**To:** design office
**Subject:** Kick-off, sewer inspection quadcopter

Drainage survey crews want to see the inside of a sewer without sending anyone down. Crawlers stall in silt and running water. We'll build a small four-rotor drone that goes down a manhole, flies along the pipe by itself, records what it sees and comes back. Plan for 25 a year.

**Where it works**
- It passes a 600 mm manhole with at least 75 mm of air all round.
- It surveys round sewers of 800 mm bore, running up to half full, with joints stepped by up to 10 mm.
- The air is damp and water drips from above. Crews test and vent the pipe for gas first, so no explosion-protected rating is asked for.
- There is no satellite signal, and the radio fades.

**What it does**
- It goes 50 m in and comes back at up to 0.5 m/s, with 30% of the charge left.
- It carries a recording camera and lamp of 100 g, up to 30 mm tall. This unit has four M3 screws on a 30.5 mm square, and needs 14.8 V and a serial line. The craft must stand on the ground with it fitted.
- The camera's height below the crown varies by no more than 30 mm, or the pictures can't be compared.
- A bump into a wall at full survey speed must not bring anything into the blades.
- The operator can stop the rotors by radio. If the link is lost, the craft returns by itself.
- Crews change the battery at the manhole without tools.
- It weighs no more than 1.25 kg without the camera unit.

**Who makes it**
We have a general light-engineering shop with machining, sheet work, printing and electronics assembly. Moulders, casters, platers and the usual model-aircraft and fastener suppliers are on call.

The designer's answer:

**Half a pipe to fly in**

An 800 mm sewer running half full leaves 400 mm of air at its middle. A craft with its electronics stacked over the frame is about 185 mm tall, so free flight leaves about 105 mm above and below it. The controller would have to hold that gap in its own turbulence, and the camera's height would wander.

The alternative is to press gently upward and roll along the crown. Height then comes from contact, and the craft stays far from the water. This costs a carrier of about 130 g and some extra thrust. I take it.

At the brief's limits the craft weighs 1.35 kg with its camera, or 13 N. A push of 0.5 N on each of four rollers adds 2 N.

**Rollers that let the craft lean**

A quadcopter must tilt to move forward, so rollers fixed to the frame would fight it. Two crossed hinges would work, but a ball joint does the same in one place. A 12 mm ball sits in an acetal cup above the tower and leans 22° any way before its stud meets the cap's mouth. In an 800 mm pipe the guard meets the wall first, at about 19° of roll.

A ball also lets the carrier turn about the vertical. Two 2.5 mm pins in 2.9 mm slots stop that, with 0.2 mm of play at 26 mm, or 0.4° each way.

An O-ring on the ball stops the carrier flopping. I estimate its friction at 0.1 N m at most. At full lean the 2 N push acts on one pair of rollers, about 61 mm to the side of the ball. That gives 0.12 N m, less 0.01 for the carrier's own weight above the ball. Whether it levels itself has to be tested; if not, the ring must be squeezed less.

The roller axes lie on a 396 mm radius and the rollers are 10 mm across, so they touch a 401 mm radius, which suits the 800 mm bore. Each roller is a 623 bearing between two ramps. The ramps' tips lie over 15 mm below the roller's top, so a 10 mm step meets a slope. The saddle stays 16 mm below the crown, and the arches' ears, beside the rollers, about 10.5.

Two 6 mm aluminium tubes join the carrier's ends. The arches are routed 2 mm plate, and the saddle, end blocks and runners are printed.

**Lift and the arms**

Four 2206 motors with 127 mm three-blade propellers give 9 N each. That is 36 N against 13 N of weight. At 2,300 rpm/V a motor makes 4.2 mN m per ampere, so its rated 12 A, less 1 A idle, gives about 45 mN m. At its likely 1.2 kg with the camera, the craft hovers on an estimated 19 A from the battery, or 70 W a motor. At about 14,000 rpm and 75% efficiency that is some 36 mN m. The push on the crown makes that about 42, and the full 1.35 kg would make it 47, over the rating. The motors' temperature has to be tested, and a craft near the mass limit needs larger ones. Two 3 × 8 × 4 bearings carry each shaft.

The frame is one piece of 8 mm phenolic laminate. Carbon would be lighter, but it conducts, and the motor leads lie along the arms. The mass limit can be met without it. Pockets from below leave a skin of 1.8 mm or more. At the inner end of an arm's pocket, 9 N on a 64 mm lever gives about 7 MPa, which is low for laminate that breaks at roughly 100. The arms rise 3.5° to each side, so the frame is milled from 15 mm plate. A hot-bent ABS sheet covers the pockets.

**Keeping the walls out of the blades**

Four ducts would guard the blades' edges but leave them open above, where the pipe's shoulder is. Instead, a hoop runs over each rotor from the tower's roof to the leg, and a flat ring joins the hoops. All are 2 mm 7075 sheet.

Stopping 1.35 kg from 0.5 m/s means absorbing 0.17 J. Over the 8 mm between bow and blade that takes a peak of at least 42 N. The nose and tail bows are therefore 7 mm wide, which makes them 2.7 times as stiff in their plane as the ring's 5 mm width. That is about half as stiff again as the least that would do, so they push back with about 52 N. The clips come closer, about 6.5 mm from the blades, but they sit on the hoops.

**Finding the way**

Four laser rangefinders look forward, to both sides and down. The ring would cross the forward one's lower lens, so a U-shaped bridge takes it underneath. At the sides the ring stays, and shades about a sixth of each receiving lens.

A navigation board reads the rangefinders and keeps a log. A separate flight controller on soft grommets keeps the craft level. If the link is lost, the craft is to fly back along its log.

**Battery, camera and leads**

A stock 14.8 V, 2,200 mAh pack slides from the tail into a printed trough under the frame, and a silicone band holds it. The soft pack stands 23.5 mm out of the trough, where a knock could set it on fire. Every pack, spares too, therefore has a PETG cap on its tail, stuck on with double-sided tape. Its end is 3 mm thick, with a notch below for the power leads. A 100 N knock in the middle, spread evenly over the pack's end, bends it at about 11 MPa, which is low for PETG that yields at roughly 45. The camera unit screws to blind inserts below, so no screw can reach the soft pack. The legs leave 36.5 mm under the tray.

The XT60 plug is the isolator. A power board makes separate 5 V supplies for flight and sensors, and feeds the camera through a 1 A fuse. Each kind of signal lead has its own number of ways, so it can't go into the wrong kind of socket. The signal leads are held at short enough intervals that none can reach a blade.

**Making 25 a year**

Moulds don't suit 25 sets, so most of the shaped plastic pieces are printed in PETG. Those that bend most, such as the legs and runners, are laid so that they bend along the layers. Flat metal pieces are routed from sheet. The ball joint is turned, because its seat and threads must share an axis.

**Building and servicing it**

Posts, cover, motors and legs go on the frame first, then the downward rangefinder and tray. The speed controller, power board, cage and flight controller stack upward. The roof follows with the navigation board and drip shelf already hung from it. The other rangefinders, guard and deck come next. The carrier is built on the bench and screwed to the ball stud. Propellers go on last, after a powered test. USB and the boot button are reached through the open tail of the cage.

**Check against the brief**

- **Manhole:** met. The craft is 412 mm across its hoops, which leaves 94 mm all round for the 75 asked.
- **800 mm bore, half full:** met. At full lean the lowest foot is about 275 mm below the crown, some 125 mm above the water.
- **10 mm joints:** the shape clears them; running over them is to be tested.
- **50 m and back with 30% left:** to be tested. At an estimated 24 A for the likely 1.2 kg, 200 s takes 1.33 Ah of 2.2, which leaves 39%. The flight down and up the manhole has to come out of the 9% to spare, or about 39 s of hovering, so we need its depth from the buyer. The full 1.35 kg would take about 28 A and leave 29%, a miss that calls for a larger pack.
- **Camera unit:** met. The screw square, supply and serial line are provided, with 36.5 mm of height for 30.
- **Camera height within 30 mm:** to be tested. Full lean moves the camera about 13 mm and a step 10 mm, if the rollers stay in contact and the lens is under the ball. Each 10 mm ahead adds about 4, so the buyer must say where it sits.
- **Bump at 0.5 m/s:** to be tested. I estimate that a bow reaches the blades at about 0.65 m/s with the likely 1.2 kg, and at about 0.6 with the full 1.35, which is a thin margin.
- **Radio stop and return:** the stop is provided for, but the return lacks a measure of distance; both are to be tested underground.
- **Battery change without tools:** met, with one band and one plug.
- **Mass:** the pieces add up to about 1.1 kg against 1.25; to be weighed.
- **Drips:** to be tested. Roof and shelf cover the flight controller, but the tower's sides are open and the craft won't survive a ducking. The boards need a waterproof coating, which isn't in the model yet.

There are other weak spots. Nothing looks aft, so the way back relies on the log. But the forward rangefinder reaches only 40 m of the 50, and nothing counts the distance rolled. A turn counter on a roller has to be added before release. The pack is soft, has no cut-out of its own, and stands out at the tail. A knock there could set it on fire. The cap covers the end, but not the leads' notch, nor 15.5 mm of the pack's sides between trough and cap, nor the tail's top and underside, so before release it has to be proved in a drop test. A cut-out would stop the rotors in the air, so the flight controller watches the pack's voltage and current instead, and the pack is charged off the craft on a balancing charger. Nothing is explosion-protected, so the gas test before each flight is essential.

design.py (build123d, millimetres) builds the pieces and their assembly, and ends with product, the parts list, where each made piece names the folder of its shop programs. Its other words: bodies: what moves as one, the first standing still; joins: how the copies of a body hold; joints: a tree, each at 0 in the pose drawn; holds_by: the pair that keeps a setting, or hand, or load; flexible: thin and springy; stops: copies that meet at the end of a range; cables: drawn only; order: each copy with the way it comes from, and how far; show: about six seconds of the product at work; in_place: wound, tied or threaded where it sits; yearly: how many are made in a year; spec: the ratings, loads, sizes and flows of such a product; drives: what moves each axis; tools: tool points with their payload; balances: it walks, flies, swims or balances. Part 1 of 3:

FILE: design.py
"""Sewer inspection quadcopter: caged X frame, sensor tower, and a ball-jointed roller carrier that runs along the pipe's crown.

The craft flies along x, nose to -x.
"""

import math

from build123d import *


# Holes
M2_CLEAR, M25_CLEAR, M3_CLEAR, M5_CLEAR = 2.4, 2.9, 3.4, 5.5
ST22_CLEAR, ST22_PILOT, ST29_PILOT, CUP_PILOT = 2.5, 1.9, 2.5, 1.8  # pilots: 0.85 d in PETG, 0.8 d in acetal
M2_INSERT, M25_INSERT, M3_INSERT, INSERT_L = 3, 3.5, 4, 3
NUT_POCKET, NUT_SUNK = 4.2, 1  # for M2 nuts: across flats, and depth
LEAD_IN, PRINT_PLAY = 0.4, 0.3
STACK = 30.5  # the standard square of flight-controller stacks
BOARD_T, BOARD_CORNER = 1.6, 3

# Frame: flat between the creases, the arms rise toward both sides
FRAME_Z, COVER_T, FRAME_T = 74.5, 2, 8
FRAME_H = COVER_T + FRAME_T
FRAME_TOP = FRAME_Z + FRAME_H
CREASE, DIHEDRAL = 30, 3.5
ARM_ANGLE, MOTOR_R = 49, 130
ARM_ANGLES = (180 + ARM_ANGLE, -ARM_ANGLE, ARM_ANGLE, 180 - ARM_ANGLE)  # near left, near right, far right, far left
HANDS = (1, -1, 1, -1)  # 1: that arm's rotor turns anticlockwise
ARM_ROOT_W, ARM_TIP_W, PAD_D = 22, 17, 26
BODY_L, BODY_W, LOBE_W, LOBE_Y, FRAME_FILLET = 76, 58, 24, 48, 4  # the lobe carries the downward rangefinder; the far side has none
FRAME_EDGE, TIP_HOLE = 0.8, 3  # the chamfer round the top; a hole in each arm's tip drains the motor's relief
ARM_POCKETS, ARM_POCKET_W = ((66, 100), (107, 117.5)), 13  # from and to along the arm
BODY_POCKETS = ((66, 22), (22, 46))
POCKET_R, POCKET_SKIN = 3.5, 1.8
COVER_END, PLATE_FROM = 116.5, 117  # along the arm: the motor's screws clamp a metal plate, not the cover
COVER_SCREW = (103.5, 4.5)  # along the arm, and beside the hoop
POST_X, POST_Y, POST_FLATS = 31, 21, 5.5
POST_R, POST_HOLE = 3.2, 7.4  # over a post's corners; the tray's posts pass through the cover and seat on the frame
MOTOR_CROSS, MOTOR_RELIEF = (16, 19), 8  # the standard foot of 22 mm outrunners

# Leg, in the plane of its arm: along the arm, and down from the belly cover
LEG_T, LEG_EDGE = 7, 0.6
LEG_OUTLINE = ((46, -1.6), (46, 0), (76.5, 0), (105, -74.5), (109.5, -76.2), (109.5, -77.2), (109, -77.7), (107.5, -77.7), (92, -76.9), (92, -75), (93, -74.2))
LEG_WINDOWS = (((70, -15), (74.5, -27), 6), ((79, -36), (85, -49), 5), ((89.5, -57), (93, -64), 3))
LEG_SCREWS, LEG_PILOT_DEPTH = (54.5, 61.5), 10  # the inner pilot stays inside the leg's sloping edge
LEG_SLOT = (6, 4)  # takes the hoop's tail: its end and floor from the bolt
LEG_CHEEK, LEG_HEAD_HOLE = 1.5, 4.4  # the screw's head bears on the hoop, and draws it against the cheek under the nut
LEG_BOLT = (72.5, -3.4)
TIE_R, TIE_W, TIE_T = 70.2, 3.6, 1.2

# Hoop: a band along tangent arcs (radius, turn), from the tower's roof round the rotor to the leg
HOOP_T, HOOP_W = 2, 6
HOOP_START, HOOP_HEADING = (27, 169.6), -3.5
HOOP_ARCS = ((750, 11.5), (66, 14), (25, 116), (135, 33.5), (1950, 1.5))
HOOP_PITCH = 26
HOOP_HOLES = (*(19 + k * HOOP_PITCH for k in range(7)), *(215.5 + k * HOOP_PITCH for k in range(4)), 310, 332)  # along the band
HOOP_TOP_BOLT = 7.5

# Guard ring and its clips
RING_Z, RING_T, RING_W, RING_EYE = 118.5, 2, 5, 6.4
RING_BOLT_R, RING_BOLT_SIDE = 202.3, 8
SIDE_BOW_Y, NOSE_X, TAIL_X = 193, 156.5, 147  # the middle of each side
BOW_W, BLADE_GAP = 7, 8
CLIP_H, CLIP_CHEEK, CLIP_BACK, CLIP_PLAY, CLIP_BOLT_Z = 20, 2.4, 1.6, PRINT_PLAY, 5.8
CLIP_W = HOOP_T + CLIP_PLAY + 2 * CLIP_CHEEK
CLIP_EAR_T, CLIP_EAR_R, CLIP_EAR_SPAN, CLIP_RIB = 2.2, (198.2, 205.6), 22.6, 1.4
BRIDGE_T, BRIDGE_W, BRIDGE_DROP, BRIDGE_END = 3, 6, 22, 63
BRIDGE_MOUTH, BRIDGE_FLOOR, BRIDGE_BOLTS = 17, 13, (30, 57)

# Motor (2206, 2300 rpm/V) and 5 x 3 inch propeller
BELL_D, MOTOR_H, BASE_H = 27.8, 20.5, 6.3
RING_FROM, RING_TO = 6.6, 15
STATOR_D, STATOR_Z, STATOR_H, TUBE_D, TEETH, POLES = 22, 8, 6, 9.6, 12, 14
BEARING_D, BEARING_W, BEARING_ZS, SHAFT_D = 8, 4, (1.5, 11.5), 3
MOTOR_THREAD, BELL_SEAT = 4.8, 16.2
LEAD_Z, LEAD_PITCH, LEAD_SLEEVE = 2.8, 2.3, 31
PROP_D, PROP_BORE, HUB_D, HUB_H, PROP_PITCH, BLADES = 127, 5, 12, 6.5, 76, 3
PROP_WASHER = (11, 0.8)
SHAFT_TOP, SHAFT_TAPPED = MOTOR_H + HUB_H - 0.8, 8
BLADE = ((3.5, 7, 2.6, 0.3), (10, 9, 2.2, 0.4), (18, 12.5, 1.8, 0.7), (28, 15.5, 1.6, 0.9), (40, 15.5, 1.5, 1.2), (52, 13.5, 1.3, 1.7), (59, 11.5, 1.2, 2), (63.3, 7, 0.9, 2.2))  # radius, chord, thickness, rise
BLADE_ANGLES = (2, 52, 92, 75)
PHASE_D = 2
MR30, MR30_PITCH, MR30_R = (7, 11.3, 5.1), 3.5, 74.5  # each half: length, and the MR30 section; the pair lies under the arm's tie

# Rangefinder (LIDAR-Lite v3 form)
RANGER_L, RANGER_W, RANGER_BODY, RANGER_H = 48.3, 20, 14.6, 40
BARREL_D, BARREL_PITCH, LENS_D, LENS_DEPTH = 18.4, 27.6, 14.6, 4
WEB_W, WEB_SUNK, WEB_BLEND, WEB_DIMPLE = 10, 3.8, 5, (1.6, 0.4)  # between the barrels
RANGER_HOLES, RANGER_EAR, RANGER_EAR_T = 29.4, 6.4, 3
RANGER_SOCKET = (9.4, 2, 8.5)
RANGER_Z, DOWN_RANGER_Y, BRACKET_T = 135.4, -44, 3.5
BRACKET_BOLTS, BRACKET_SPOT, SPOT_D = (-42, -33), 1, 6.5

# JST GH connectors, to their standard sizes: width beyond the outer pins, depth, height
SOCKET = (4.5, 4.3, 4.3)
PLUG = (2.5, 3.2, 6)
SOCKET_BACK = 1.85  # of a side-entry socket, behind the middle of its pads
WAYS = {"Payload": 3, "Receiver": 4, "Link": 5, "Sensor": 6, "Supply": 7, "Throttle": 8}  # each kind of lead fits its own sockets only
PLUG_SEAT, PLUG_GRIP, WIRE_PITCH, WIRE_D = 1.3, 0.04, 1.25, 0.9
PLUG_MOUTH = PLUG_SEAT + PLUG[2]

# Tower
TOWER_POST = 25
CAGE_Z = FRAME_TOP + TOWER_POST
CAGE_R, CAGE_H, CAGE_FLOOR, WALL_W, WALL_T = 37.5, 52, 3, 36, 5
WALL_WINDOW, FLOOR_WINDOW, FLOOR_SLOT = (20, 34), (22, 59), (8, 22)
SERVICE_W, SERVICE_SILL, WALL_LEAD_IN = 22, 4, 0.6  # the tail wall is open for the USB plug, the boot button and the link's plug
PILLAR_W = (WALL_W - SERVICE_W) / 2
ROOF_Z, ROOF_T = CAGE_Z + CAGE_H, 2.5
ROOF_SCREW_SIDES = (14.5, 10, 10, 10)  # wall by wall; the tail's wider pair clocks the roof
ROOF_TOP = ROOF_Z + ROOF_T
LUG_FROM, LUG_TO, LUG_CHEEK, LUG_H, LUG_RIB = 26, 42, 2.5, 8.4, 6
DECK_POST_R, DECK_BOSS_D, DECK_BOSS_H, DECK_POST = 38.5, 8, 5, 12
CROWN_BOSS = (12, 5.5)
NAV_BOARD, NAV_SPACER, SHELF_POST = 54, 3, 15
NAV_HOLE_RS = (15, 20, 20, 20)  # the odd one clocks the board
NAV_Z = ROOF_Z - NAV_SPACER  # the bare side; the parts hang below
NAV_SOCKET_R, NAV_LINK_X = 28, 23.5  # the sockets face the open corners and the tail
SHELF, SHELF_CORNER, SHELF_T = 62, 14, 1
SHELF_Z = NAV_Z - BOARD_T - SHELF_POST - SHELF_T
RECEIVER, RECEIVER_Z = (26, 15, 5), 120.5  # inside the near wall
RECEIVER_LEAD_AT = (6, 4.2)  # along its lower edge and from the wall: over the floor's window
FC_BOARD, FC_SOCKET, GROMMET = 44, 17.5, (6, 4, 3.5, 1.5)  # grommet: flange, waist, foot, head
FC_SHOULDER = 6  # its screws squeeze the grommets by a tenth, and stop on the inserts
FC_ODD_HOLE, FC_LINK_X, FC_RECEIVER_X = 17.5, 5.4, -6.1  # one hole off the square clocks the board
DRIVER_HOLE, DRIVER_COLLAR = 4.4, (7, 1.5)  # in the roof, over the cage's screws; the collars keep its water out
FC_Z = CAGE_Z + CAGE_FLOOR + GROMMET[2]
ESC_BOARD, ESC_POST, POWER_POST = (38, 41), 6, 8
ESC_Z = FRAME_TOP + ESC_POST
ESC_PADS, ESC_PAD_Y, ESC_SOCKET_Y = (3.2, 6.6, 10), 18.5, 4
POWER_Z = ESC_Z + BOARD_T + POWER_POST
POWER_X, POWER_W, SUPPLY_AT, PAYLOAD_AT = (-21, 28), 40, (0, 15.5), (-17.7, -6.8)
POWER_IN_X, POWER_OUT_X, POWER_PITCH, POWER_WIRE, POWER_HOLE = 19.5, 11.5, 7.2, 3.4, 3
BULLET, BULLET_HOLE = (4.5, 3.5, 8.6), 4.6  # sockets for the speed controller's 3.5 mm pins: outside, bore, length
SMALL_TIE, LEAD_TIE_X, LEAD_TIE_HOLE = (2.5, 1), 24.5, 3
HARNESS_TIE_ZS = (136.5, 124)  # on the near and the far tail pillar
POST_TIE_Z, POST_TIE_L, POST_TIE_TURN, POST_TIE_SLOPE = 94, 9.4, 60, 30  # the downward rangefinder's wires cross a flat of the near tail post, rising
POWER_BEND = 17.5  # radius of the battery's leads at the plug
AERIAL_D, AERIAL_EYE, AERIAL_EYE_D = 1.1, (-24, -20), 2  # it is threaded through the shelf
AERIAL_TUBE, AERIAL_Z = (3, 2, 20), 171  # outside, bore and length; its foot
AERIAL_TAPE, TAPE_GLUE = (9, 0.4), 0.03  # three turns bind the tube to the nose standoff

BATTERY, PACK_X, PACK_EDGE, PACK_PLAY, PACK_LIFT = (105, 34, 33), 1, 2.5, 0.6, 1  # play to each lip; the pads lift it off the tray's floor
PACK_NOSE, PACK_TAIL, PACK_Z = PACK_X - BATTERY[0] / 2, PACK_X + BATTERY[0] / 2, FRAME_Z - BATTERY[2]
PACK_LEADS_Z, CHARGE_LEADS_X, BALANCE_LEADS_X = 46, 41, 34
TRAY_POST, TRAY_POST_XS, TRAY_POST_Y = 30, (-30, 24), 28.4
TRAY_T, TRAY_TAIL, TRAY_RAIL, TRAY_BAR, TRAY_LIP = 4, 30, 8, 11, (1.6, 4)
TRAY_Z = PACK_Z - PACK_LIFT - TRAY_T  # the trough hangs 5 under the ears, to take a stock pack
TRAY_W = BATTERY[1] + 2 * (PACK_PLAY + TRAY_LIP[0])
TRAY_EAR, TRAY_EAR_T, TRAY_BOSS = 9, 3, (7, 2)
TRAY_TOP = FRAME_Z + COVER_T - TRAY_POST
TRAY_SEAT = TRAY_TOP - TRAY_BOSS[1] - TRAY_EAR_T  # of its screws
TRAY_STOP, STOP_ROUND = (3, 20), 2  # thickness and height; the band runs behind it
PAD, PAD_T, PAD_SUNK = (8, 30), 2, 0.45  # a strip on each cross bar, which the pack squeezes by 0.55
BAND_Z, BAND_W, BAND_T = 53, 7, 1.2
PACK_CAP, PACK_CAP_ROUNDS = (3, 2, 8), (6, 3)  # thickness of its end and sides, and the sides' length; corners outside and inside
PACK_CAP_W = BATTERY[1] + 2 * (PRINT_PLAY + PACK_CAP[1])
PACK_NOTCH = (2, 13, 8)  # for the power leads: its middle in y, width and height
XT60, XT60_AT = (16, 15.8, 8.2), (58, 36)  # each half with its sleeve: length, and the XT60 section
PLUS = -1  # the side, in y, of the red lead, of the power board's plus and of the XT60's square edge; its chamfered edge is minus
CHARGE_PLUG, CHARGE_AT, CHARGE_TURN = (17, 12, 10), (90, 17), -35
BALANCE_PLUG, BALANCE_AT, BALANCE_PITCH = (13, 8, 5), (61, 19), 2.5

# Deck and ball joint
DECK_Z, DECK_T = ROOF_TOP + DECK_BOSS_H + DECK_POST, 3
DECK_TOP = DECK_Z + DECK_T
DECK_TIP_R, DECK_PAD_W = 3.6, 29
AERIAL_OUT = DECK_TIP_R + AERIAL_TUBE[0] / 2
COLUMN_D, COLUMN_H, COLUMN_RIB, COLUMN_BOLT_Z, COLUMN_BOLT_TURN = 17, 14.5, (5, 9, 2), 6.5, -45
BALL_Z, BALL_D, BALL_PLAY, BALL_FLAT = 205.5, 12, 0.1, 5
SHANK_D, SHANK_END, SHANK_PLAY, DRAIN_D = 12.5, -29, PRINT_PLAY, 4  # play and drain
CUP_SHOULDER = DECK_TOP + COLUMN_H - BALL_Z
CUP_NECK_D, CUP_BELLY_R, CUP_FLANGE_D, CUP_RIM = 14, 9, 18, 1.4
CAP_THREAD, CAP_PITCH, CUP_RELIEF_D, RELIEF_W = 16, 0.75, 14.8, 1.3
THREAD_FROM, LOCK_Z, LOCK_L = -2.6, -3.7, 2  # a set screw in the cap bears on the cup under its thread
CAP_D, CAP_FROM, CAP_TO, CAP_EDGE = 18.5, -5.5, 7.5, 0.3
CAP_RELIEF_D, CAP_STEP, CAP_CEILING, CAP_GLAND_D, CAP_LIP, CAP_MOUTH_D = 16.2, 1.6, 3.2, 13.4, (11, 3.65), 14.7
CONE = 22  # the stud stops on the cap's mouth, before a runner reaches a hoop
ORING, ORING_Z = (10.5, 1.5), 2.5  # squeezed by 18%
STUD_NECK_D, STUD_NECK_TO, STUD_D, STUD_FROM, STUD_COLLAR, STUD_SPIGOT = 6, 8.2, 8, 9.4, (10, 5), (7.8, 3)
STUD_FLATS, STUD_FLAT_L, STUD_WASHER = 8, 4.5, (16, 8.4, 1.6)  # a spanner holds the collar while its screw is drawn tight
STUD_THREAD, STUD_DRILL, STUD_FILLET = 8.5, 10.5, 1.6
PIN_D, PIN_NUT_POCKET, PIN_NUT_SUNK = 2.5, 5.2, 1.6
FORK_X, FORK_T, FORK_H = 23, 3, 32
FORK_W, FORK_TOP_W, FORK_SLOT, FORK_FLOOR, FORK_EDGE = 28, 13, PIN_D + 0.4, 7.5, 0.6
FORK_FOOT, FORK_FOOT_T, FORK_SCREW = 12, 2.5, (32, 10)

# Carrier, about the ball's centre; its top is an arc that follows the pipe's crown
PITCH, ROLL = 17, 13.5
CROWN_R, CROWN_Z, CARRIER_W, CARRIER_BOTTOM = 385, 28, 96, 15.4
SADDLE_L, SADDLE_SEAT, SADDLE_ROUND = 61, 20, 4.2
SADDLE_WINDOW, SADDLE_WINDOW_AT, SADDLE_HOLE_X = (20.5, 27), (13.8, 20), 25.5
ROD_D, ROD_BORE, ROD_Y, ROD_Z, ROD_PLAY, ROD_SEAT_Z = 6, 5, 41, 20, PRINT_PLAY, 25.4
BLOCK_X, BLOCK_T, BLOCK_SLOT = 70, 8.5, (10, 3)
ARCH_X, ARCH_T, ARCH_H, ARCH_UNDER_R, ARCH_EAR = BLOCK_X + BLOCK_T, 2, 10.5, 415, (5.5, 14.8)
ARCH_SCREW_YS, ARCH_SCREW_DEPTH = (15, 34), 4.7
ARCH_SLOT_YS, ARCH_SLOT_L, ARCH_SLOT_W = (0, 56, 85), 20, 4  # lightening slots in line with the screws
ROD_BOLT_X, ROD_HOLE = BLOCK_X + BLOCK_T / 2, 2.2
SPLAY, ROLLER_RISE = 16.5, 11
RUNNER_W, RUNNER_T, RUNNER_STEM, RUNNER_DROP = 9, 2.4, 7, 20
RUNNER_KNEE, FINGER_L, FINGER_BEND, RUNNER_SCREWS, RUNNER_NUT_SUNK = (12, 1.3), 22, 37, (8.5, 17), 1.6
RUNNER_HUB, RUNNER_CREST = (7.5, -2.5), (3, 4)  # the hub rises straight from the flat to 1 under the roller's top
RUNNER_ACCESS = 3  # through the outer ramp, for the key of the upper screw
ROLLER, ROLLER_HOLE = (3, 10, 4), 3.2  # bearing 623
ROLLER_SLOT = (11, 5.2, 5.3)  # length, width, floor under the axle
ROLLER_BOSS = (6.2, 5, 0.55)  # foot, tip and height: one on each cheek clamps the inner ring
HANGER_T, HANGER_BOSS = 3, (8.4, 4)
HANGER_HEAD, HANGER_WAIST, HANGER_SCREW = (27, 5.6), (15, 4), (10, 23.8)

UP, DOWN = (Align.CENTER, Align.CENTER, Align.MIN), (Align.CENTER, Align.CENTER, Align.MAX)
SIGNS = ((-1, -1), (1, -1), (1, 1), (-1, 1))
QUARTERS = (0, 90, 180, 270)


def polar(r, angle):
    return Vector(r, 0).rotate(Axis.Z, angle)


def corners(x, y):
    return [(sx * x, sy * y) for sx, sy in SIGNS]


def wing(side):
    """The sloping underside on that side of the frame, from the middle of the flat underside."""
    return Pos(0, side * CREASE) * Rot(side * DIHEDRAL, 0, 0) * Pos(0, -side * CREASE)


def rise(y):
    return max(abs(y) - CREASE, 0) * math.tan(math.radians(DIHEDRAL))


def hoop_station(s, out=0):
    """The point s along the hoop's centre line, and out from it."""
    point, heading = Vector(HOOP_START), HOOP_HEADING
    for radius, turn in HOOP_ARCS:
        step = min(turn, math.degrees(s / radius))
        point += polar(radius, heading - 90) + polar(radius, heading - step + 90)
        heading, s = heading - step, s - math.radians(step) * radius
    return point + polar(out, heading + 90)


ARMS = [wing(1 if 0 < a < 180 else -1) * Rot(0, 0, a) for a in ARM_ANGLES]  # x along the arm, z up from its underside
MOTOR_HOLES = [polar(MOTOR_CROSS[k % 2] / 2, 45 + 90 * k) for k in range(4)]
PAD_HOLES = [*((p, M3_CLEAR) for p in MOTOR_HOLES), (Vector(), MOTOR_RELIEF)]
ARM_HOLES = [*((Vector(MOTOR_R, 0) + p, d) for p, d in PAD_HOLES), *((Vector(r, 0), M3_CLEAR) for r in LEG_SCREWS)]
ARM_TIP = Pos(MOTOR_R + PAD_D / 2, 0, COVER_T + FRAME_T / 2) * Rot(0, 90, 0)
ROTOR_AT = Vector(tuple((ARMS[2] * Pos(MOTOR_R, 0, FRAME_H + MOTOR_H + HUB_H / 2)).position)[:2])  # the far right hub, in plan
COVER_SCREWS = [Pos(COVER_SCREW[0], hand * COVER_SCREW[1]) for hand in HANDS]  # each on its arm
TRAY_POSTS = [(x, side * TRAY_POST_Y) for x in TRAY_POST_XS for side in (-1, 1)]
FRAME_THREADS = [*corners(STACK / 2, STACK / 2), *corners(POST_X, POST_Y), *TRAY_POSTS]
BRACKET_HOLES = [(0, y) for y in BRACKET_BOLTS]
COVER_HOLES = [*((p, POST_HOLE) for p in TRAY_POSTS), *((p, M3_CLEAR) for p in BRACKET_HOLES)]
FC_HOLES = [(FC_ODD_HOLE, FC_ODD_HOLE) if x > 0 < y else (x, y) for x, y in corners(STACK / 2, STACK / 2)]
NAV_HOLES = [tuple(polar(r, a))[:2] for r, a in zip(NAV_HOLE_RS, QUARTERS)]
HOOP_JOINTS = [sum(r * math.radians(a) for r, a in HOOP_ARCS[:k]) for k in range(len(HOOP_ARCS) + 1)]
HOOP_NOSE_R = HOOP_ARCS[2][0]
HOOP_NOSE = hoop_station(HOOP_JOINTS[2], -HOOP_NOSE_R)  # centre of the hoop's tightest arc
CLIP_BOLTS = [(RING_BOLT_R, RING_Z + side * CLIP_BOLT_Z) for side in (1, -1)]
LEG_BOLT_AT = (ARMS[2] * Pos(LEG_BOLT[0], 0, LEG_BOLT[1])).position
HOOP_BORES = [*(hoop_station(s) for s in (HOOP_TOP_BOLT, *HOOP_HOLES)), *map(Vector, CLIP_BOLTS), Vector(LEG_BOLT_AT.dot(polar(1, ARM_ANGLE)), FRAME_Z + LEG_BOLT_AT.Z)]
HOOP_TAIL = Pos(0, 0, -FRAME_Z) * Rot(90, ARM_ANGLE, 0) * Pos(HOOP_BORES[-1])  # the far right hoop's last bolt, from the frame's underside
SIDE_EYE, END_EYE = (polar(RING_BOLT_R, ARM_ANGLE) + polar(RING_BOLT_SIDE, ARM_ANGLE + turn) for turn in (90, -90))
ROOF_SCREWS = [Vector(CAGE_R - WALL_T / 2, side * y).rotate(Axis.Z, a) for a, y in zip(QUARTERS, ROOF_SCREW_SIDES) for side in (-1, 1)]
on_arch = lambda y: (y, CROWN_Z - y**2 / 2 / CROWN_R - ARCH_SCREW_DEPTH)
ARCH_SCREWS = [on_arch(side * y) for y in ARCH_SCREW_YS for side in (-1, 1)]
RUNNER_SEATS = [Pos(0, CROWN_Z - CROWN_R) * Rot(0, 0, -side * SPLAY) * Pos(0, CROWN_R + ROLLER_RISE) for side in (-1, 1)]  # roller axes in the arch's plane
SADDLE_TOP = CROWN_Z - 0.1
STUD_END, STUD_SEAT = SADDLE_SEAT + STUD_SPIGOT[1], SADDLE_SEAT - STUD_WASHER[2]
CUP_CROSS_HOLE = Pos(0, 0, DECK_TOP + COLUMN_BOLT_Z - BALL_Z) * Rot(0, 90, 0)
CAP_LOCK = Pos(0, 0, LOCK_Z) * Rot(-90, 0, 0)
# Sockets and wire holes on the boards; a side-entry socket opens toward its -y
NAV_SOCKETS = [Pos(polar(NAV_SOCKET_R, a)) * Rot(0, 0, a + 90) for a in (135, 45, 225, 315)]  # forward, near side, far side, down
NAV_LINK = Pos(NAV_LINK_X, 0) * Rot(0, 0, 90)
FC_SOCKETS = {"Supply": Pos(0, FC_SOCKET), "Throttle": Pos(-FC_SOCKET, 0) * Rot(0, 0, -90),
              "Receiver": Pos(FC_RECEIVER_X, -FC_SOCKET) * Rot(0, 0, 180), "Link": Pos(FC_LINK_X, -FC_SOCKET) * Rot(0, 0, 180)}
SUPPLY_SOCKET, PAYLOAD_SOCKET = Pos(SUPPLY_AT), Pos(PAYLOAD_AT) * Rot(0, 0, -90)
POWER_INS, POWER_OUTS = ([(x, side * POWER_PITCH / 2) for side in (PLUS, -PLUS)] for x in (POWER_IN_X, POWER_OUT_X))
LEAD_TIE_HOLES = [(LEAD_TIE_X, side * (POWER_PITCH + POWER_WIRE + SMALL_TIE[1]) / 2) for side in (-1, 1)]


# ---------------------------------------------------------------- frame and legs
def frame_outline():
    with BuildSketch() as plan:
        Rectangle(BODY_L, BODY_W)
        RectangleRounded(LOBE_W, LOBE_Y, 6, align=(Align.CENTER, Align.MAX))
        for angle in ARM_ANGLES:
            with Locations(Rot(0, 0, angle)):
                Polygon((0, -ARM_ROOT_W / 2), (MOTOR_R, -ARM_TIP_W / 2), (MOTOR_R, ARM_TIP_W / 2), (0, ARM_ROOT_W / 2), align=None)
                with Locations((MOTOR_R, 0)):
                    Circle(PAD_D / 2)
        fillet([v for v in plan.vertices() if 1 < abs(v.Y) < CREASE + 3 or abs(v.Y) > LOBE_Y + 1], FRAME_FILLET)
    return plan.sketch


def cover_outline():
    outline = frame_outline()
    with BuildSketch() as plan:
        add(outline)
        with Locations(*(Rot(0, 0, a) * Pos(COVER_END, 0) for a in ARM_ANGLES)):
            Rectangle(2 * PAD_D, 2 * PAD_D, align=(Align.MIN, Align.CENTER), mode=Mode.SUBTRACT)
    return plan.sketch


def bent_plate(outline, low, high, upright_holes, arm_holes):
    """An outline between two heights above the frame's underside; the holes on the arms are square to them."""
    reach = MOTOR_R
    ys = (-reach, -CREASE, CREASE, reach)
    with BuildPart() as plate:
        with BuildSketch(Plane.YZ):
            Polygon(*((y, low + rise(y)) for y in ys), *((y, high + rise(y)) for y in ys[::-1]), align=None)
        extrude(amount=reach, both=True)
        extrude(outline, amount=2 * FRAME_H, mode=Mode.INTERSECT)
        for place, d in (*((Pos(point), d) for point, d in upright_holes), *arm_holes):
            with Locations(place):
                Cylinder(d / 2, 3 * FRAME_H, mode=Mode.SUBTRACT)
    return plate.part


def frame_pockets():
    """The lightening pockets in the frame's underside: outline and height of the floor"""
    pockets = []
    for start, end in ARM_POCKETS:
        with BuildSketch() as four:
            with Locations(*(Rot(0, 0, a) * Pos((start + end) / 2, 0) for a in ARM_ANGLES)):
                RectangleRounded(end - start, ARM_POCKET_W, POCKET_R)
        pockets.append((four.sketch, round(FRAME_H - POCKET_SKIN + rise(polar(start, ARM_ANGLE).Y - ARM_POCKET_W / 4), 1)))
    for length, width in BODY_POCKETS:
        with BuildSketch() as middle:
            RectangleRounded(length, width, POCKET_R)
        pockets.append((middle.sketch, FRAME_H - POCKET_SKIN))
    return pockets


def frame_top():
    """The frame's outline up to its three top faces, with the chamfer round them."""
    outline, blocks = frame_outline(), []
    for slope in (wing(-1), Pos(), wing(1)):
        with BuildPart() as block:
            extrude(outline, amount=2 * FRAME_H, both=True)
            split(bisect_by=Plane(Pos(0, 0, FRAME_H) * slope), keep=Keep.BOTTOM)
            chamfer(block.faces().filter_by(lambda f: f.normal_at().Z > 0.9).edges(), FRAME_EDGE)
        blocks.append(block.part)
    return blocks[0] + blocks[1:]


def make_frame():
    upright = [*((p, M3_CLEAR) for p in BRACKET_HOLES), *((p, 3) for p in FRAME_THREADS)]  # tapped M3 for the board stack and the posts
    square = [*((arm * Pos(p), d) for arm in ARMS for p, d in ARM_HOLES), *((arm * place, 2.5) for arm, place in zip(ARMS, COVER_SCREWS))]  # tapped M2.5 for the cover
    plate, top, pockets = bent_plate(frame_outline(), COVER_T, FRAME_H, upright, square), frame_top(), frame_pockets()
    with BuildPart() as frame:
        add(plate)
        add(top, mode=Mode.INTERSECT)
        for outline, floor in pockets:
            extrude(outline, amount=floor, mode=Mode.SUBTRACT)
        with Locations(*((x, y, FRAME_H - BRACKET_SPOT) for x, y in BRACKET_HOLES)):
            Cylinder(SPOT_D / 2, FRAME_H, align=UP, mode=Mode.SUBTRACT)  # spot faces
        with Locations(*(arm * ARM_TIP for arm in ARMS)):
            Cylinder(TIP_HOLE / 2, PAD_D, mode=Mode.SUBTRACT)
    return frame.part


def cover_arm_holes(arms):
    return [(arm * place, d) for arm, screw in zip(arms, COVER_SCREWS) for place, d in ((screw, M25_CLEAR), *((Pos(r, 0), M3_CLEAR) for r in LEG_SCREWS))]


def make_belly_cover():
    return bent_plate(cover_outline(), 0, COVER_T, COVER_HOLES, cover_arm_holes(ARMS))


def make_motor_plate():
    """Carries the cover's outline on under the motor; the motor's axis is z."""
    outline = frame_outline().rotate(Axis.Z, -ARM_ANGLE).translate((-MOTOR_R, 0))
    with BuildPart() as plate:
        with BuildSketch():
            add(outline)
            with Locations((PLATE_FROM - MOTOR_R, 0)):
                Rectangle(2 * PAD_D, 2 * PAD_D, align=(Align.MIN, Align.CENTER), mode=Mode.INTERSECT)
            for point, d in PAD_HOLES:
                with Locations(point):
                    Circle(d / 2, mode=Mode.SUBTRACT)
        extrude(amount=COVER_T)
    return plate.part


def make_leg():
    """The leg is square to its sloping arm, its slot and bolt to the upright hoop."""
    tail = (ARMS[2] * Rot(90, 0, 0)).inverse() * HOOP_TAIL
    end, floor = LEG_SLOT
    with BuildPart() as leg:
        with BuildSketch():
            Polygon(*LEG_OUTLINE[::-1], align=None)
            for start, stop, width in LEG_WINDOWS:
                SlotCenterPoint((Vector(start) + Vector(stop)) / 2, stop, width, mode=Mode.SUBTRACT)
        extrude(amount=LEG_T / 2, both=True)
        chamfer([e for e in leg.edges() if e.length > 60], LEG_EDGE)
        with Locations(tail * Pos(-end, -floor, HOOP_T / 2)):
            Box(MOTOR_R, FRAME_H, HOOP_T + PRINT_PLAY, align=(Align.MIN, Align.MIN, Align.MAX), mode=Mode.SUBTRACT)
        chamfer([e for e in leg.edges() if abs(e.center().Z) < LEG_T / 2 - 1 and e.bounding_box().size.Y > 5 and LEG_BOLT[0] < e.center().X and e.center().Y > LEG_BOLT[1] - floor], LEAD_IN)
        with Locations(tail):
            Cylinder(M2_CLEAR / 2, LEG_T, align=UP, mode=Mode.SUBTRACT)
            Cylinder(LEG_HEAD_HOLE / 2, LEG_T, align=DOWN, mode=Mode.SUBTRACT)
        with BuildSketch(Plane(tail).offset(HOOP_T / 2 + LEG_CHEEK)):
            RegularPolygon(NUT_POCKET / 2, 6, major_radius=False)
        extrude(amount=LEG_T, mode=Mode.SUBTRACT)
        with Locations(*(Pos(r, 0) * Rot(-90, 0, 0) for r in LEG_SCREWS)):
            Cylinder(ST29_PILOT / 2, LEG_PILOT_DEPTH, align=DOWN, mode=Mode.SUBTRACT)
    return leg.part


def make_mirrored_leg():
    return mirror(make_leg(), Plane.XY)


# ---------------------------------------------------------------- guard
def make_hoop():
    with BuildPart() as hoop:
        with BuildSketch():
            with BuildLine():
                for out in (HOOP_W / 2, -HOOP_W / 2):
                    for a, b in zip(HOOP_JOINTS, HOOP_JOINTS[1:]):
                        ThreePointArc(*(hoop_station(s, out) for s in (a, (a + b) / 2, b)))
                for s in (0, HOOP_JOINTS[-1]):
                    Line(hoop_station(s, HOOP_W / 2), hoop_station(s, -HOOP_W / 2))
            make_face()
            with Locations(*HOOP_BORES):
                Circle(M2_CLEAR / 2, mode=Mode.SUBTRACT)
        extrude(amount=HOOP_T, dir=(0, 0, 1))
    return hoop.part


def bow(band, eyes, holes=()):
    """A flat length of the guard ring, with an eye where it is bolted to a clip."""
    with BuildPart() as strip:
        with BuildSketch():
            add(band)
            with Locations(*eyes):
                Circle(RING_EYE / 2)
            with Locations(*eyes, *holes):
                Circle(M2_CLEAR / 2, mode=Mode.SUBTRACT)
        extrude(amount=RING_T, dir=(0, 0, 1))
    return strip.part


def make_side_bow():
    eyes = [SIDE_EYE, Vector(-SIDE_EYE.X, SIDE_EYE.Y)]
    with BuildSketch() as band:
        with BuildLine():
            ThreePointArc(eyes[0], (0, SIDE_BOW_Y), eyes[1])
        trace(line_width=RING_W)
    return bow(band.sketch, eyes)


def rotor_band(start):
    """From start, heading along y: it swings out, runs round the far right rotor, and narrows toward its eye."""
    radius, away = (PROP_D + BOW_W) / 2 + BLADE_GAP, start - ROTOR_AT
    swing = (away.length**2 - radius**2) / 2 / (radius - away.X)
    meet, last = (away + (swing, 0)).normalized(), (END_EYE - ROTOR_AT).normalized()
    with BuildSketch() as band:
        with BuildLine():
            for side in (1, -1):
                edge = TangentArc(start + (side * BOW_W / 2, 0), ROTOR_AT + meet * (radius + side * BOW_W / 2), tangent=(0, 1))
                edge = TangentArc(edge @ 1, ROTOR_AT + (radius + side * BOW_W / 2, 0), tangent=edge % 1)
                TangentArc(edge @ 1, END_EYE + last * side * RING_W / 2, tangent=edge % 1)
            Line(start - (BOW_W / 2, 0), start + (BOW_W / 2, 0))
            Line(END_EYE - last * RING_W / 2, END_EYE + last * RING_W / 2)
        make_face()
    return band.sketch


def make_tail_bow():
    half = rotor_band(Vector(TAIL_X, 0))
    with BuildSketch() as band:
        add(half)
        mirror(about=Plane.XZ)
    return bow(band.sketch, [END_EYE, Vector(END_EYE.X, -END_EYE.Y)])


def make_nose_bow():
    curve = rotor_band(Vector(NOSE_X, BRIDGE_END))
    with BuildSketch() as band:
        add(curve)
        with Locations((NOSE_X, BRIDGE_BOLTS[0])):
            Circle(BOW_W / 2)
            Rectangle(BOW_W, BRIDGE_END - BRIDGE_BOLTS[0], align=(Align.CENTER, Align.MIN))
    return bow(band.sketch, [END_EYE], [(NOSE_X, y) for y in BRIDGE_BOLTS])


def make_bridge():
    """Takes the ring down under the forward rangefinder's beam; y = 0 is the ring's underside."""
    top = [(BRIDGE_END, 0), (BRIDGE_MOUTH, 0), (BRIDGE_FLOOR, BRIDGE_T - BRIDGE_DROP)]
    under = [(BRIDGE_FLOOR + BRIDGE_T, -BRIDGE_DROP), (BRIDGE_MOUTH + BRIDGE_T, -BRIDGE_T), (BRIDGE_END, -BRIDGE_T)]
    left = lambda points: [(-x, y) for x, y in points[::-1]]
    with BuildPart() as bridge:
        with BuildSketch() as side:
            Polygon(*top, *left(top), *left(under), *under, align=None)
            fillet([v for v in side.vertices() if abs(v.X) < BRIDGE_END - 1], 2)
        extrude(amount=BRIDGE_W / 2, both=True)
        with Locations(*(Pos(s * x, 0) * Rot(90, 0, 0) for x in BRIDGE_BOLTS for s in (-1, 1))):
            Cylinder(1, 3 * BRIDGE_T, mode=Mode.SUBTRACT)  # tapped M2
    return bridge.part


def make_ring_clip():
    """Saddles the hoop's nose from inside; x is the distance from the craft's axis, z = 0 the ring's middle."""
    centre = (HOOP_NOSE.X, HOOP_NOSE.Y - RING_Z)
    seat = HOOP_NOSE_R - HOOP_W / 2 - CLIP_PLAY / 2
    gap = (RING_T + CLIP_PLAY) / 2
    inner, outer = CLIP_EAR_R
    with BuildPart() as clip:
        with BuildSketch(Plane.XZ):
            with Locations(centre):
                Circle(HOOP_NOSE_R + HOOP_W / 2)
                Circle(seat - CLIP_BACK, mode=Mode.SUBTRACT)
            with Locations((RING_BOLT_R, 0)):
                Rectangle(CLIP_H, CLIP_H, mode=Mode.INTERSECT)
        extrude(amount=CLIP_W / 2, both=True)
        with BuildSketch(Plane.XY.offset(gap), Plane.XY.offset(-gap - CLIP_EAR_T)):
            with Locations(((inner + outer) / 2, 0)):
                RectangleRounded(outer - inner, CLIP_EAR_SPAN, 1)
        ears = extrude(amount=CLIP_EAR_T, mode=Mode.PRIVATE)
        for ear in ears.solids():
            add(ear.chamfer(LEAD_IN, None, ear.edges().filter_by(lambda e: abs(e.center().Z) < gap + 0.1)))
        with BuildSketch(Plane.YZ.offset(inner)):
            for side in (1, -1):
                foot, tip = side * (gap + CLIP_EAR_T), side * (CLIP_H / 2 - 0.5)
                Polygon(*[(1 - CLIP_EAR_SPAN / 2, foot), (CLIP_EAR_SPAN / 2 - 1, foot), (CLIP_W / 2, tip), (-CLIP_W / 2, tip)][::side], align=None)
        extrude(amount=CLIP_RIB)
        with BuildSketch(Plane.XZ):
            with Locations(centre):
                Circle(2 * HOOP_NOSE_R)
                Circle(seat, mode=Mode.SUBTRACT)
        extrude(amount=(HOOP_T + CLIP_PLAY) / 2, both=True, mode=Mode.SUBTRACT)
        with Locations(*(Pos(r, 0, z - RING_Z) * Rot(90, 0, 0) for r, z in CLIP_BOLTS)):
            Cylinder(M2_CLEAR / 2, CLIP_W, mode=Mode.SUBTRACT)
        with Locations((RING_BOLT_R, RING_BOLT_SIDE), (RING_BOLT_R, -RING_BOLT_SIDE)):
            Cylinder(M2_CLEAR / 2, 2 * (gap + CLIP_EAR_T), mode=Mode.SUBTRACT)
        cheeks = (Plane((r, side * CLIP_W / 2, z - RING_Z), x_dir=(0, 0, 1), z_dir=(0, side, 0)) for r, z in CLIP_BOLTS for side in (-1, 1))
        under = (Plane((RING_BOLT_R, side * RING_BOLT_SIDE, -gap - CLIP_EAR_T), x_dir=(0, 1, 0), z_dir=(0, 0, -1)) for side in (-1, 1))
        with BuildSketch(*cheeks, *under):
            RegularPolygon(NUT_POCKET / 2, 6, major_radius=False)
        extrude(amount=-NUT_SUNK, mode=Mode.SUBTRACT)
    return clip.part


# ---------------------------------------------------------------- tower
def tower_plan():
    return [Vector(CAGE_R, side * WALL_W / 2).rotate(Axis.Z, a) for a in QUARTERS for side in (-1, 1)]


def make_sensor_cage():
    """A floor for the flight controller, three walls that take a rangefinder each, and two pillars at the tail."""
    middle = RANGER_Z - CAGE_Z
    tail, *walls = [Plane((0, 0, 0), x_dir=polar(1, a + 90), z_dir=polar(1, a)).offset(CAGE_R) for a in QUARTERS]
    with BuildPart() as cage:
        with BuildSketch():
            Polygon(*tower_plan(), align=None)
            with Locations(*corners(POST_X, POST_Y)):
                Circle(4.5)
                Circle(M3_CLEAR / 2, mode=Mode.SUBTRACT)
            RectangleRounded(*FLOOR_WINDOW, 3, mode=Mode.SUBTRACT)
            with GridLocations(FC_BOARD + FLOOR_SLOT[0] + 1, 0, 2, 1):
                RectangleRounded(*FLOOR_SLOT, 3, mode=Mode.SUBTRACT)
            with Locations(*FC_HOLES):
                Circle(M2_INSERT / 2, mode=Mode.SUBTRACT)
        extrude(amount=CAGE_FLOOR)
        with BuildSketch(*walls):
            Rectangle(WALL_W, CAGE_H, align=(Align.CENTER, Align.MIN))
            with Locations((0, middle)):
                RegularPolygon(WALL_WINDOW[0] / 2, 6, major_radius=False, rotation=30, mode=Mode.SUBTRACT)
                with GridLocations(0, WALL_WINDOW[1] - WALL_WINDOW[0], 1, 2):
                    RegularPolygon(WALL_WINDOW[0] / 2, 6, major_radius=False, rotation=30, mode=Mode.SUBTRACT)
                with GridLocations(RANGER_HOLES, RANGER_HOLES, 2, 2):
                    Circle(M25_INSERT / 2, mode=Mode.SUBTRACT)
        extrude(amount=-WALL_T)
        with BuildSketch(tail):
            Rectangle(WALL_W, CAGE_H, align=(Align.CENTER, Align.MIN))
            with Locations((0, SERVICE_SILL)):
                RectangleRounded(SERVICE_W, 2 * CAGE_H, 3, align=(Align.CENTER, Align.MIN), mode=Mode.SUBTRACT)
        extrude(amount=-WALL_T)
        chamfer([e for e in cage.edges().group_by(Axis.Z)[-1] if max(abs(e.center().X), abs(e.center().Y)) < CAGE_R - WALL_T + 0.1], WALL_LEAD_IN)
        with Locations(*(Pos(p.X, p.Y, CAGE_H) for p in ROOF_SCREWS)):
            Cylinder(ST22_PILOT / 2, 8, align=DOWN, mode=Mode.SUBTRACT)
    return cage.part


def make_roof():
    lug_w = HOOP_T + CLIP_PLAY + 2 * LUG_CHEEK
    bolt = hoop_station(HOOP_TOP_BOLT)
    with BuildPart() as roof:
        with BuildSketch():
            Polygon(*tower_plan(), align=None)
            with PolarLocations(DECK_POST_R, 4):
                Circle(DECK_BOSS_D / 2 + 1.5)
            with Locations(*(Rot(0, 0, a) * Pos((LUG_FROM + LUG_TO) / 2, 0) for a in ARM_ANGLES)):
                Rectangle(LUG_TO - LUG_FROM, lug_w + 2 * LUG_RIB)
        extrude(amount=ROOF_T)
        with Locations(*corners(POST_X, POST_Y)):
            Cylinder(DRIVER_COLLAR[0] / 2, ROOF_T + DRIVER_COLLAR[1], align=UP)
            Hole(DRIVER_HOLE / 2)
        for angle, hand in zip(ARM_ANGLES, HANDS):
            with Locations(Rot(0, 0, angle) * Pos((LUG_FROM + LUG_TO) / 2, 0, ROOF_T)):
                Box(LUG_TO - LUG_FROM, lug_w, LUG_H, align=UP)
            with BuildSketch(Plane(polar(LUG_TO, angle) + (0, 0, ROOF_T), x_dir=polar(1, angle + 90), z_dir=polar(1, angle))):
                Trapezoid(lug_w + 2 * LUG_RIB, LUG_H, math.degrees(math.atan2(LUG_H, LUG_RIB)), align=(Align.CENTER, Align.MIN))
            extrude(amount=-2)
            with Locations(Rot(0, 0, angle) * Pos(LUG_TO, 0, ROOF_T + 1)):
                Box(2 * (LUG_TO - LUG_FROM), HOOP_T + CLIP_PLAY, LUG_H, align=UP, mode=Mode.SUBTRACT)
            with BuildSketch(Plane(Rot(0, 0, angle) * Pos(LUG_TO, 0, ROOF_T + 1))):
                RegularPolygon((HOOP_T + CLIP_PLAY) / 2 + LEAD_IN, 4)
            extrude(amount=LUG_H, mode=Mode.SUBTRACT)
            across = Plane(Rot(0, 0, angle) * Pos(bolt.X, 0, bolt.Y - ROOF_Z) * Rot(-90 * hand, 0, 0))
            with Locations(across):
                Cylinder(M2_CLEAR / 2, lug_w, mode=Mode.SUBTRACT)
            with BuildSketch(across.offset(lug_w / 2)):
                RegularPolygon(NUT_POCKET / 2, 6, major_radius=False)
            extrude(amount=-NUT_SUNK, mode=Mode.SUBTRACT)
        with PolarLocations(DECK_POST_R, 4):
            Cylinder(DECK_BOSS_D / 2, ROOF_T + DECK_BOSS_H, align=UP)
            with Locations((0, 0, ROOF_T + DECK_BOSS_H)):
                Cylinder(M3_INSERT / 2, 6.5, align=DOWN, mode=Mode.SUBTRACT)
        Cylinder(CROWN_BOSS[0] / 2, ROOF_T + CROWN_BOSS[1], align=UP)  # closed: the ball cup drains onto it
        with Locations(*NAV_HOLES):
            Hole(M3_CLEAR / 2)
        with Locations(*ROOF_SCREWS):
            Hole(ST22_CLEAR / 2)
    return roof.part


def make_shelf():
    """Keeps drips off the flight controller; the leads pass its cut corners, and the aerial an eye."""
    with BuildPart() as shelf:
        with BuildSketch() as plan:
            Rectangle(SHELF, SHELF)
            chamfer(plan.vertices(), SHELF_CORNER)
            fillet(plan.vertices(), 3)
            with Locations(*NAV_HOLES):
                Circle(M3_CLEAR / 2, mode=Mode.SUBTRACT)
            with Locations(AERIAL_EYE):
                Circle(AERIAL_EYE_D / 2, mode=Mode.SUBTRACT)
        extrude(amount=SHELF_T)
    return shelf.part


def make_ranger_bracket():
    """A wedge that levels the downward rangefinder under the frame; z = 0 is the frame's flat underside."""
    size = RANGER_HOLES + 7
    ys = (DOWN_RANGER_Y - size / 2, -CREASE, DOWN_RANGER_Y + size / 2)
    with BuildPart() as bracket:
        with BuildSketch(Plane.YZ):
            Polygon((ys[0], -BRACKET_T), (ys[2], -BRACKET_T), *((y, rise(y)) for y in ys[::-1]), align=None)
        extrude(amount=size / 2, both=True)
        fillet(bracket.edges().filter_by(Axis.Z).filter_by(lambda e: abs(e.center().Y + CREASE) > 1), 4)
        with Locations((0, DOWN_RANGER_Y)), GridLocations(RANGER_HOLES, RANGER_HOLES, 2, 2):
            Hole(M25_INSERT / 2)
        with Locations(*BRACKET_HOLES):
            Hole(M3_INSERT / 2)
    return bracket.part


def make_battery_tray():
    """A trough whose lips keep the pouch off the posts; the pack slides in from the tail, up to the stop. The payload's inserts sit in blind holes, so that no screw reaches the pack."""
    nose, top, seat = PACK_NOSE - TRAY_STOP[0], TRAY_TOP - TRAY_Z, TRAY_SEAT - TRAY_Z
    front, rear = TRAY_POST_XS
    with BuildPart() as tray:
        with BuildSketch():
            with Locations((nose, 0)):
                RectangleRounded(TRAY_TAIL - nose, TRAY_W, STOP_ROUND, align=(Align.MIN, Align.CENTER))
        extrude(amount=TRAY_T + TRAY_STOP[1])
        with Locations((PACK_NOSE, 0, TRAY_T + TRAY_LIP[1])):
            Box(BATTERY[0], TRAY_W, TRAY_STOP[1], align=(Align.MIN, Align.CENTER, Align.MIN), mode=Mode.SUBTRACT)
        with BuildSketch():
            with Locations((front, 0), (rear, 0)):
                SlotCenterToCenter(2 * TRAY_POST_Y, TRAY_EAR, rotation=90)
        extrude(amount=seat + TRAY_EAR_T)
        with Locations((PACK_NOSE, 0, TRAY_T)):
            Box(BATTERY[0], TRAY_W - 2 * TRAY_LIP[0], TRAY_STOP[1], align=(Align.MIN, Align.CENTER, Align.MIN), mode=Mode.SUBTRACT)
        with BuildSketch(Plane.XY.offset(TRAY_T)):
            with Locations((TRAY_TAIL, 0)):
                Trapezoid(TRAY_W, TRAY_EAR / 2, 70, rotation=90, align=(Align.CENTER, Align.MIN))  # the lips' lead-in
        extrude(amount=TRAY_STOP[1], mode=Mode.SUBTRACT)
        with Locations(*TRAY_POSTS):
            Box(TRAY_EAR, TRAY_EAR, seat, align=UP, mode=Mode.SUBTRACT)  # room for the screws' heads
            with Locations((0, 0, top)):
                Cylinder(TRAY_BOSS[0] / 2, TRAY_BOSS[1], align=DOWN)
            Hole(M3_CLEAR / 2)
        with BuildSketch():
            for start, end in ((PACK_NOSE + TRAY_STOP[0], front - TRAY_BAR / 2), (front + TRAY_BAR / 2, rear - TRAY_BAR / 2)):
                with Locations(((start + end) / 2, 0)):
                    RectangleRounded(end - start, TRAY_W - 2 * TRAY_RAIL, 3)
        extrude(amount=TRAY_T, mode=Mode.SUBTRACT)
        with GridLocations(STACK, STACK, 2, 2):
            Cylinder(M3_INSERT / 2, INSERT_L, align=UP, mode=Mode.SUBTRACT)
        with BuildSketch(Plane.XY.offset(TRAY_T)):
            with Locations((front, 0), (rear, 0)):
                RectangleRounded(PAD[0] + PRINT_PLAY, PAD[1] + PRINT_PLAY, 1)
        extrude(amount=-PAD_SUNK, mode=Mode.SUBTRACT)
    return tray.part


def make_battery_pad():
    with BuildPart() as pad:
        with BuildSketch():
            RectangleRounded(*PAD, 1)
        extrude(amount=PAD_T)
    return pad.part


def make_pack_cap():
    """Stuck onto the pouch's tail, it spreads a knock over the whole end; x = 0 is the pack's end."""
    end, side, length = PACK_CAP
    outside, inside = PACK_CAP_ROUNDS
    middle, width, height = PACK_NOTCH
    with BuildPart() as cap:
        with BuildSketch() as plan:
            with Locations((end, 0)):
                Rectangle(end + length, PACK_CAP_W, align=(Align.MAX, Align.CENTER))
            Rectangle(2 * length, PACK_CAP_W - 2 * side, align=(Align.MAX, Align.CENTER), mode=Mode.SUBTRACT)
            fillet([v for v in plan.vertices() if v.X > end - 0.1], outside)
            fillet([v for v in plan.vertices() if abs(v.X) < 0.1], inside)
        extrude(amount=BATTERY[2])
        with BuildSketch(Plane.YZ):
            with Locations((middle, 0)):
                RectangleRounded(width, 2 * height, 2)
        extrude(amount=2 * end, both=True, mode=Mode.SUBTRACT)
    return cap.part


def board(outline, holes, d, more_holes=()):
    with BuildPart() as bare:
        with BuildSketch():
            with Locations(((outline[0] + outline[1]) / 2, 0)):
                RectangleRounded(outline[1] - outline[0], outline[2], BOARD_CORNER)
            with Locations(*holes):
                Circle(d / 2, mode=Mode.SUBTRACT)
            for points, size in more_holes:
                with Locations(*points):
                    Circle(size / 2, mode=Mode.SUBTRACT)
        extrude(amount=BOARD_T)
    return bare.part

POWER_SHAPE = ((*POWER_X, POWER_W), corners(STACK / 2, STACK / 2), 3.2)
FC_SHAPE = ((-FC_BOARD / 2, FC_BOARD / 2, FC_BOARD), FC_HOLES, GROMMET[1])
NAV_SHAPE = ((-NAV_BOARD / 2, NAV_BOARD / 2, NAV_BOARD), NAV_HOLES, 3.2)


def make_power_board():
    return board(*POWER_SHAPE, [(POWER_INS, POWER_HOLE), (POWER_OUTS, BULLET_HOLE), (LEAD_TIE_HOLES, LEAD_TIE_HOLE)])


def make_flight_controller():
    return board(*FC_SHAPE)


def make_navigation_board():
    return board(*NAV_SHAPE)


# ---------------------------------------------------------------- deck and ball joint
def make_deck():
    reach, height, thick = COLUMN_RIB
    bolt = Rot(0, 0, COLUMN_BOLT_TURN) * Pos(COLUMN_D / 2 - 0.3, 0, DECK_T + COLUMN_BOLT_Z) * Rot(0, 90, 0)
    with BuildPart() as deck:
        with BuildSketch():
            RegularPolygon(DECK_POST_R, 4)
            offset(amount=DECK_TIP_R)
            RectangleRounded(2 * (FORK_X + FORK_FOOT + 1), DECK_PAD_W, 2)
        extrude(amount=DECK_T)
        Cylinder(COLUMN_D / 2, DECK_T + COLUMN_H, align=UP)
        for plane in (Plane.XZ, Plane.YZ):
            with BuildSketch(plane):
                with Locations((0, DECK_T)):
                    Trapezoid(COLUMN_D + 2 * reach, height, math.degrees(math.atan2(height, reach + 0.3)), align=(Align.CENTER, Align.MIN))
            extrude(amount=thick / 2, both=True)
        Hole((SHANK_D + SHANK_PLAY) / 2)
        chamfer(deck.edges().group_by(Axis.Z)[-1].sort_by(SortBy.RADIUS)[0], LEAD_IN)
        with PolarLocations(DECK_POST_R, 4):
            Hole(M3_CLEAR / 2)
        with Locations(*corners(*FORK_SCREW)):
            Hole(M2_INSERT / 2)
        with Locations(bolt):
            Cylinder(2.4, 1, align=UP, mode=Mode.SUBTRACT)
            Cylinder(ST22_CLEAR / 2, 4, align=DOWN, mode=Mode.SUBTRACT)
    return deck.part


def make_guide_fork():
    """A guide pin runs in its slot and keeps the carrier in line with the craft; the pin never reaches the slot's floor."""
    with BuildPart() as fork:
        with BuildSketch(Plane.XZ) as side:
            Polygon((0, 1), (1, 0), (FORK_FOOT, 0), (FORK_FOOT, FORK_FOOT_T), (FORK_T + 3, FORK_FOOT_T), (FORK_T, FORK_FOOT_T + 2.5), (FORK_T, FORK_H), (0, FORK_H), align=None)
        extrude(amount=FORK_W / 2, both=True)
        with BuildSketch(Plane.YZ):
            Polygon((FORK_W / 2, 0), (FORK_W / 2, FORK_FLOOR), (FORK_TOP_W / 2, FORK_H), (-FORK_TOP_W / 2, FORK_H), (-FORK_W / 2, FORK_FLOOR), (-FORK_W / 2, 0), align=None)
        extrude(amount=FORK_FOOT, mode=Mode.INTERSECT)
        with Locations((0, 0, FORK_FLOOR)):
            Box(3 * FORK_T, FORK_SLOT, FORK_H, align=UP, mode=Mode.SUBTRACT)
        chamfer(fork.edges().filter_by(Axis.X).group_by(Axis.Z)[-1], FORK_EDGE)
        with Locations(*((FORK_SCREW[0] - FORK_X, side * FORK_SCREW[1]) for side in (-1, 1))):
            Hole(M2_CLEAR / 2)
    return fork.part


def make_ball_cup():
    seat = (BALL_D + BALL_PLAY) / 2
    drain = (DRAIN_D / 2, -math.sqrt(seat**2 - DRAIN_D**2 / 4))
    with BuildPart() as cup:
        with BuildSketch(Plane.XZ):
            with BuildLine():
                Polyline(drain, (DRAIN_D / 2, SHANK_END), (SHANK_D / 2 - 0.5, SHANK_END), (SHANK_D / 2, SHANK_END + 0.5), (SHANK_D / 2, CUP_SHOULDER), (CUP_NECK_D / 2, CUP_SHOULDER))
                RadiusArc((CUP_NECK_D / 2, CUP_SHOULDER), (CUP_FLANGE_D / 2, CAP_FROM), -CUP_BELLY_R)
                Polyline((CUP_FLANGE_D / 2, CAP_FROM), (CUP_RELIEF_D / 2, CAP_FROM), (CUP_RELIEF_D / 2, THREAD_FROM), (CAP_THREAD / 2, THREAD_FROM),
                         (CAP_THREAD / 2, CUP_RIM - 0.5), (CAP_THREAD / 2 - 0.5, CUP_RIM), (seat, CUP_RIM), (seat, 0))
                RadiusArc((seat, 0), drain, seat)
            make_face()
        revolve(axis=Axis.Z)
        with Locations(CUP_CROSS_HOLE):
            Cylinder(CUP_PILOT / 2, SHANK_D, align=UP, mode=Mode.SUBTRACT)
    return cup.part


def make_ball_cap():
    """Screws onto the cup, keeps the ball in and presses the O-ring onto it."""
    with BuildPart() as cap:
        with BuildSketch(Plane.XZ):
            Polygon((CAP_RELIEF_D / 2, CAP_FROM), (CAP_D / 2 - CAP_EDGE, CAP_FROM), (CAP_D / 2, CAP_FROM + CAP_EDGE), (CAP_D / 2, CAP_TO - CAP_EDGE), (CAP_D / 2 - CAP_EDGE, CAP_TO), (CAP_MOUTH_D / 2, CAP_TO),
                    (CAP_LIP[0] / 2, CAP_LIP[1]), (CAP_LIP[0] / 2, CAP_CEILING), (CAP_GLAND_D / 2, CAP_CEILING), (CAP_GLAND_D / 2, CAP_STEP),
                    (CAP_RELIEF_D / 2, CAP_STEP), (CAP_RELIEF_D / 2, CAP_STEP - RELIEF_W), (CAP_THREAD / 2, CAP_STEP - RELIEF_W), (CAP_THREAD / 2, THREAD_FROM), (CAP_RELIEF_D / 2, THREAD_FROM), align=None)
        revolve(axis=Axis.Z)
        with Locations(CAP_LOCK):
            Cylinder(1, CAP_D, align=UP, mode=Mode.SUBTRACT)  # tapped M2
    return cap.part


def stud_section():
    on_ball = lambda d, side: (d / 2, side * math.sqrt(BALL_D**2 - d**2) / 2)
    neck, flat = on_ball(STUD_NECK_D, 1), on_ball(BALL_FLAT, -1)
    collar, spigot = STUD_SEAT - STUD_COLLAR[1], STUD_SPIGOT[0] / 2
    with BuildSketch(Plane.XZ) as half:
        with BuildLine():
            ThreePointArc(flat, (BALL_D / 2, 0), neck)
            Polyline(neck, (STUD_NECK_D / 2, STUD_NECK_TO), (STUD_D / 2, STUD_FROM), (STUD_D / 2, collar - 1), (STUD_COLLAR[0] / 2, collar), (STUD_COLLAR[0] / 2, STUD_SEAT),
                     (spigot, STUD_SEAT), (spigot, STUD_END - 0.4), (spigot - 0.4, STUD_END), (0, STUD_END), (0, flat[1]), flat)
        make_face()
        fillet([v for v in half.vertices() if v.Y > 0 and (abs(v.X - neck[0]) < 0.01 or abs(v.Y - collar + 1) < 0.01)], STUD_FILLET)
    return half.sketch


def make_ball_stud():
    section = stud_section()
    with BuildPart() as stud:
        revolve(section, axis=Axis.Z)
        with Locations((0, 0, STUD_END)):
            Cylinder(2.5, STUD_THREAD, align=DOWN, mode=Mode.SUBTRACT)  # tapped M5
            Cylinder(2.1, STUD_DRILL, align=DOWN, mode=Mode.SUBTRACT)
        with Locations((0, 0, STUD_SEAT)), GridLocations(0, STUD_FLATS + STUD_D, 1, 2):
            Box(STUD_D, STUD_D, STUD_FLAT_L, align=DOWN, mode=Mode.SUBTRACT)
    return stud.part


# ---------------------------------------------------------------- carrier
def carrier_section(corner):
    """Saddle and end blocks across the rods: crowned on top, hollowed below."""
    with BuildSketch(Plane.YZ) as section:
        with Locations((0, CROWN_Z - CROWN_R)):
            Circle(CROWN_R)
        with Locations((0, CARRIER_BOTTOM)):
            Rectangle(CARRIER_W, CROWN_Z, align=(Align.CENTER, Align.MIN), mode=Mode.INTERSECT)
        fillet(section.vertices().group_by(Axis.Y)[0], corner)
        fillet(section.vertices().group_by(Axis.Y)[-1], 0.8)
        with Locations((0, CARRIER_BOTTOM)):
            Trapezoid(2 * (ROD_Y - ROD_D), SADDLE_SEAT - CARRIER_BOTTOM, 45, align=(Align.CENTER, Align.MIN), mode=Mode.SUBTRACT)
        with Locations((ROD_Y, ROD_Z), (-ROD_Y, ROD_Z)):
            Circle((ROD_D + ROD_PLAY) / 2, mode=Mode.SUBTRACT)
    return section.sketch


def rod_mouths(builder):
    return builder.edges().filter_by(GeomType.CIRCLE).filter_by(lambda e: e.is_closed)
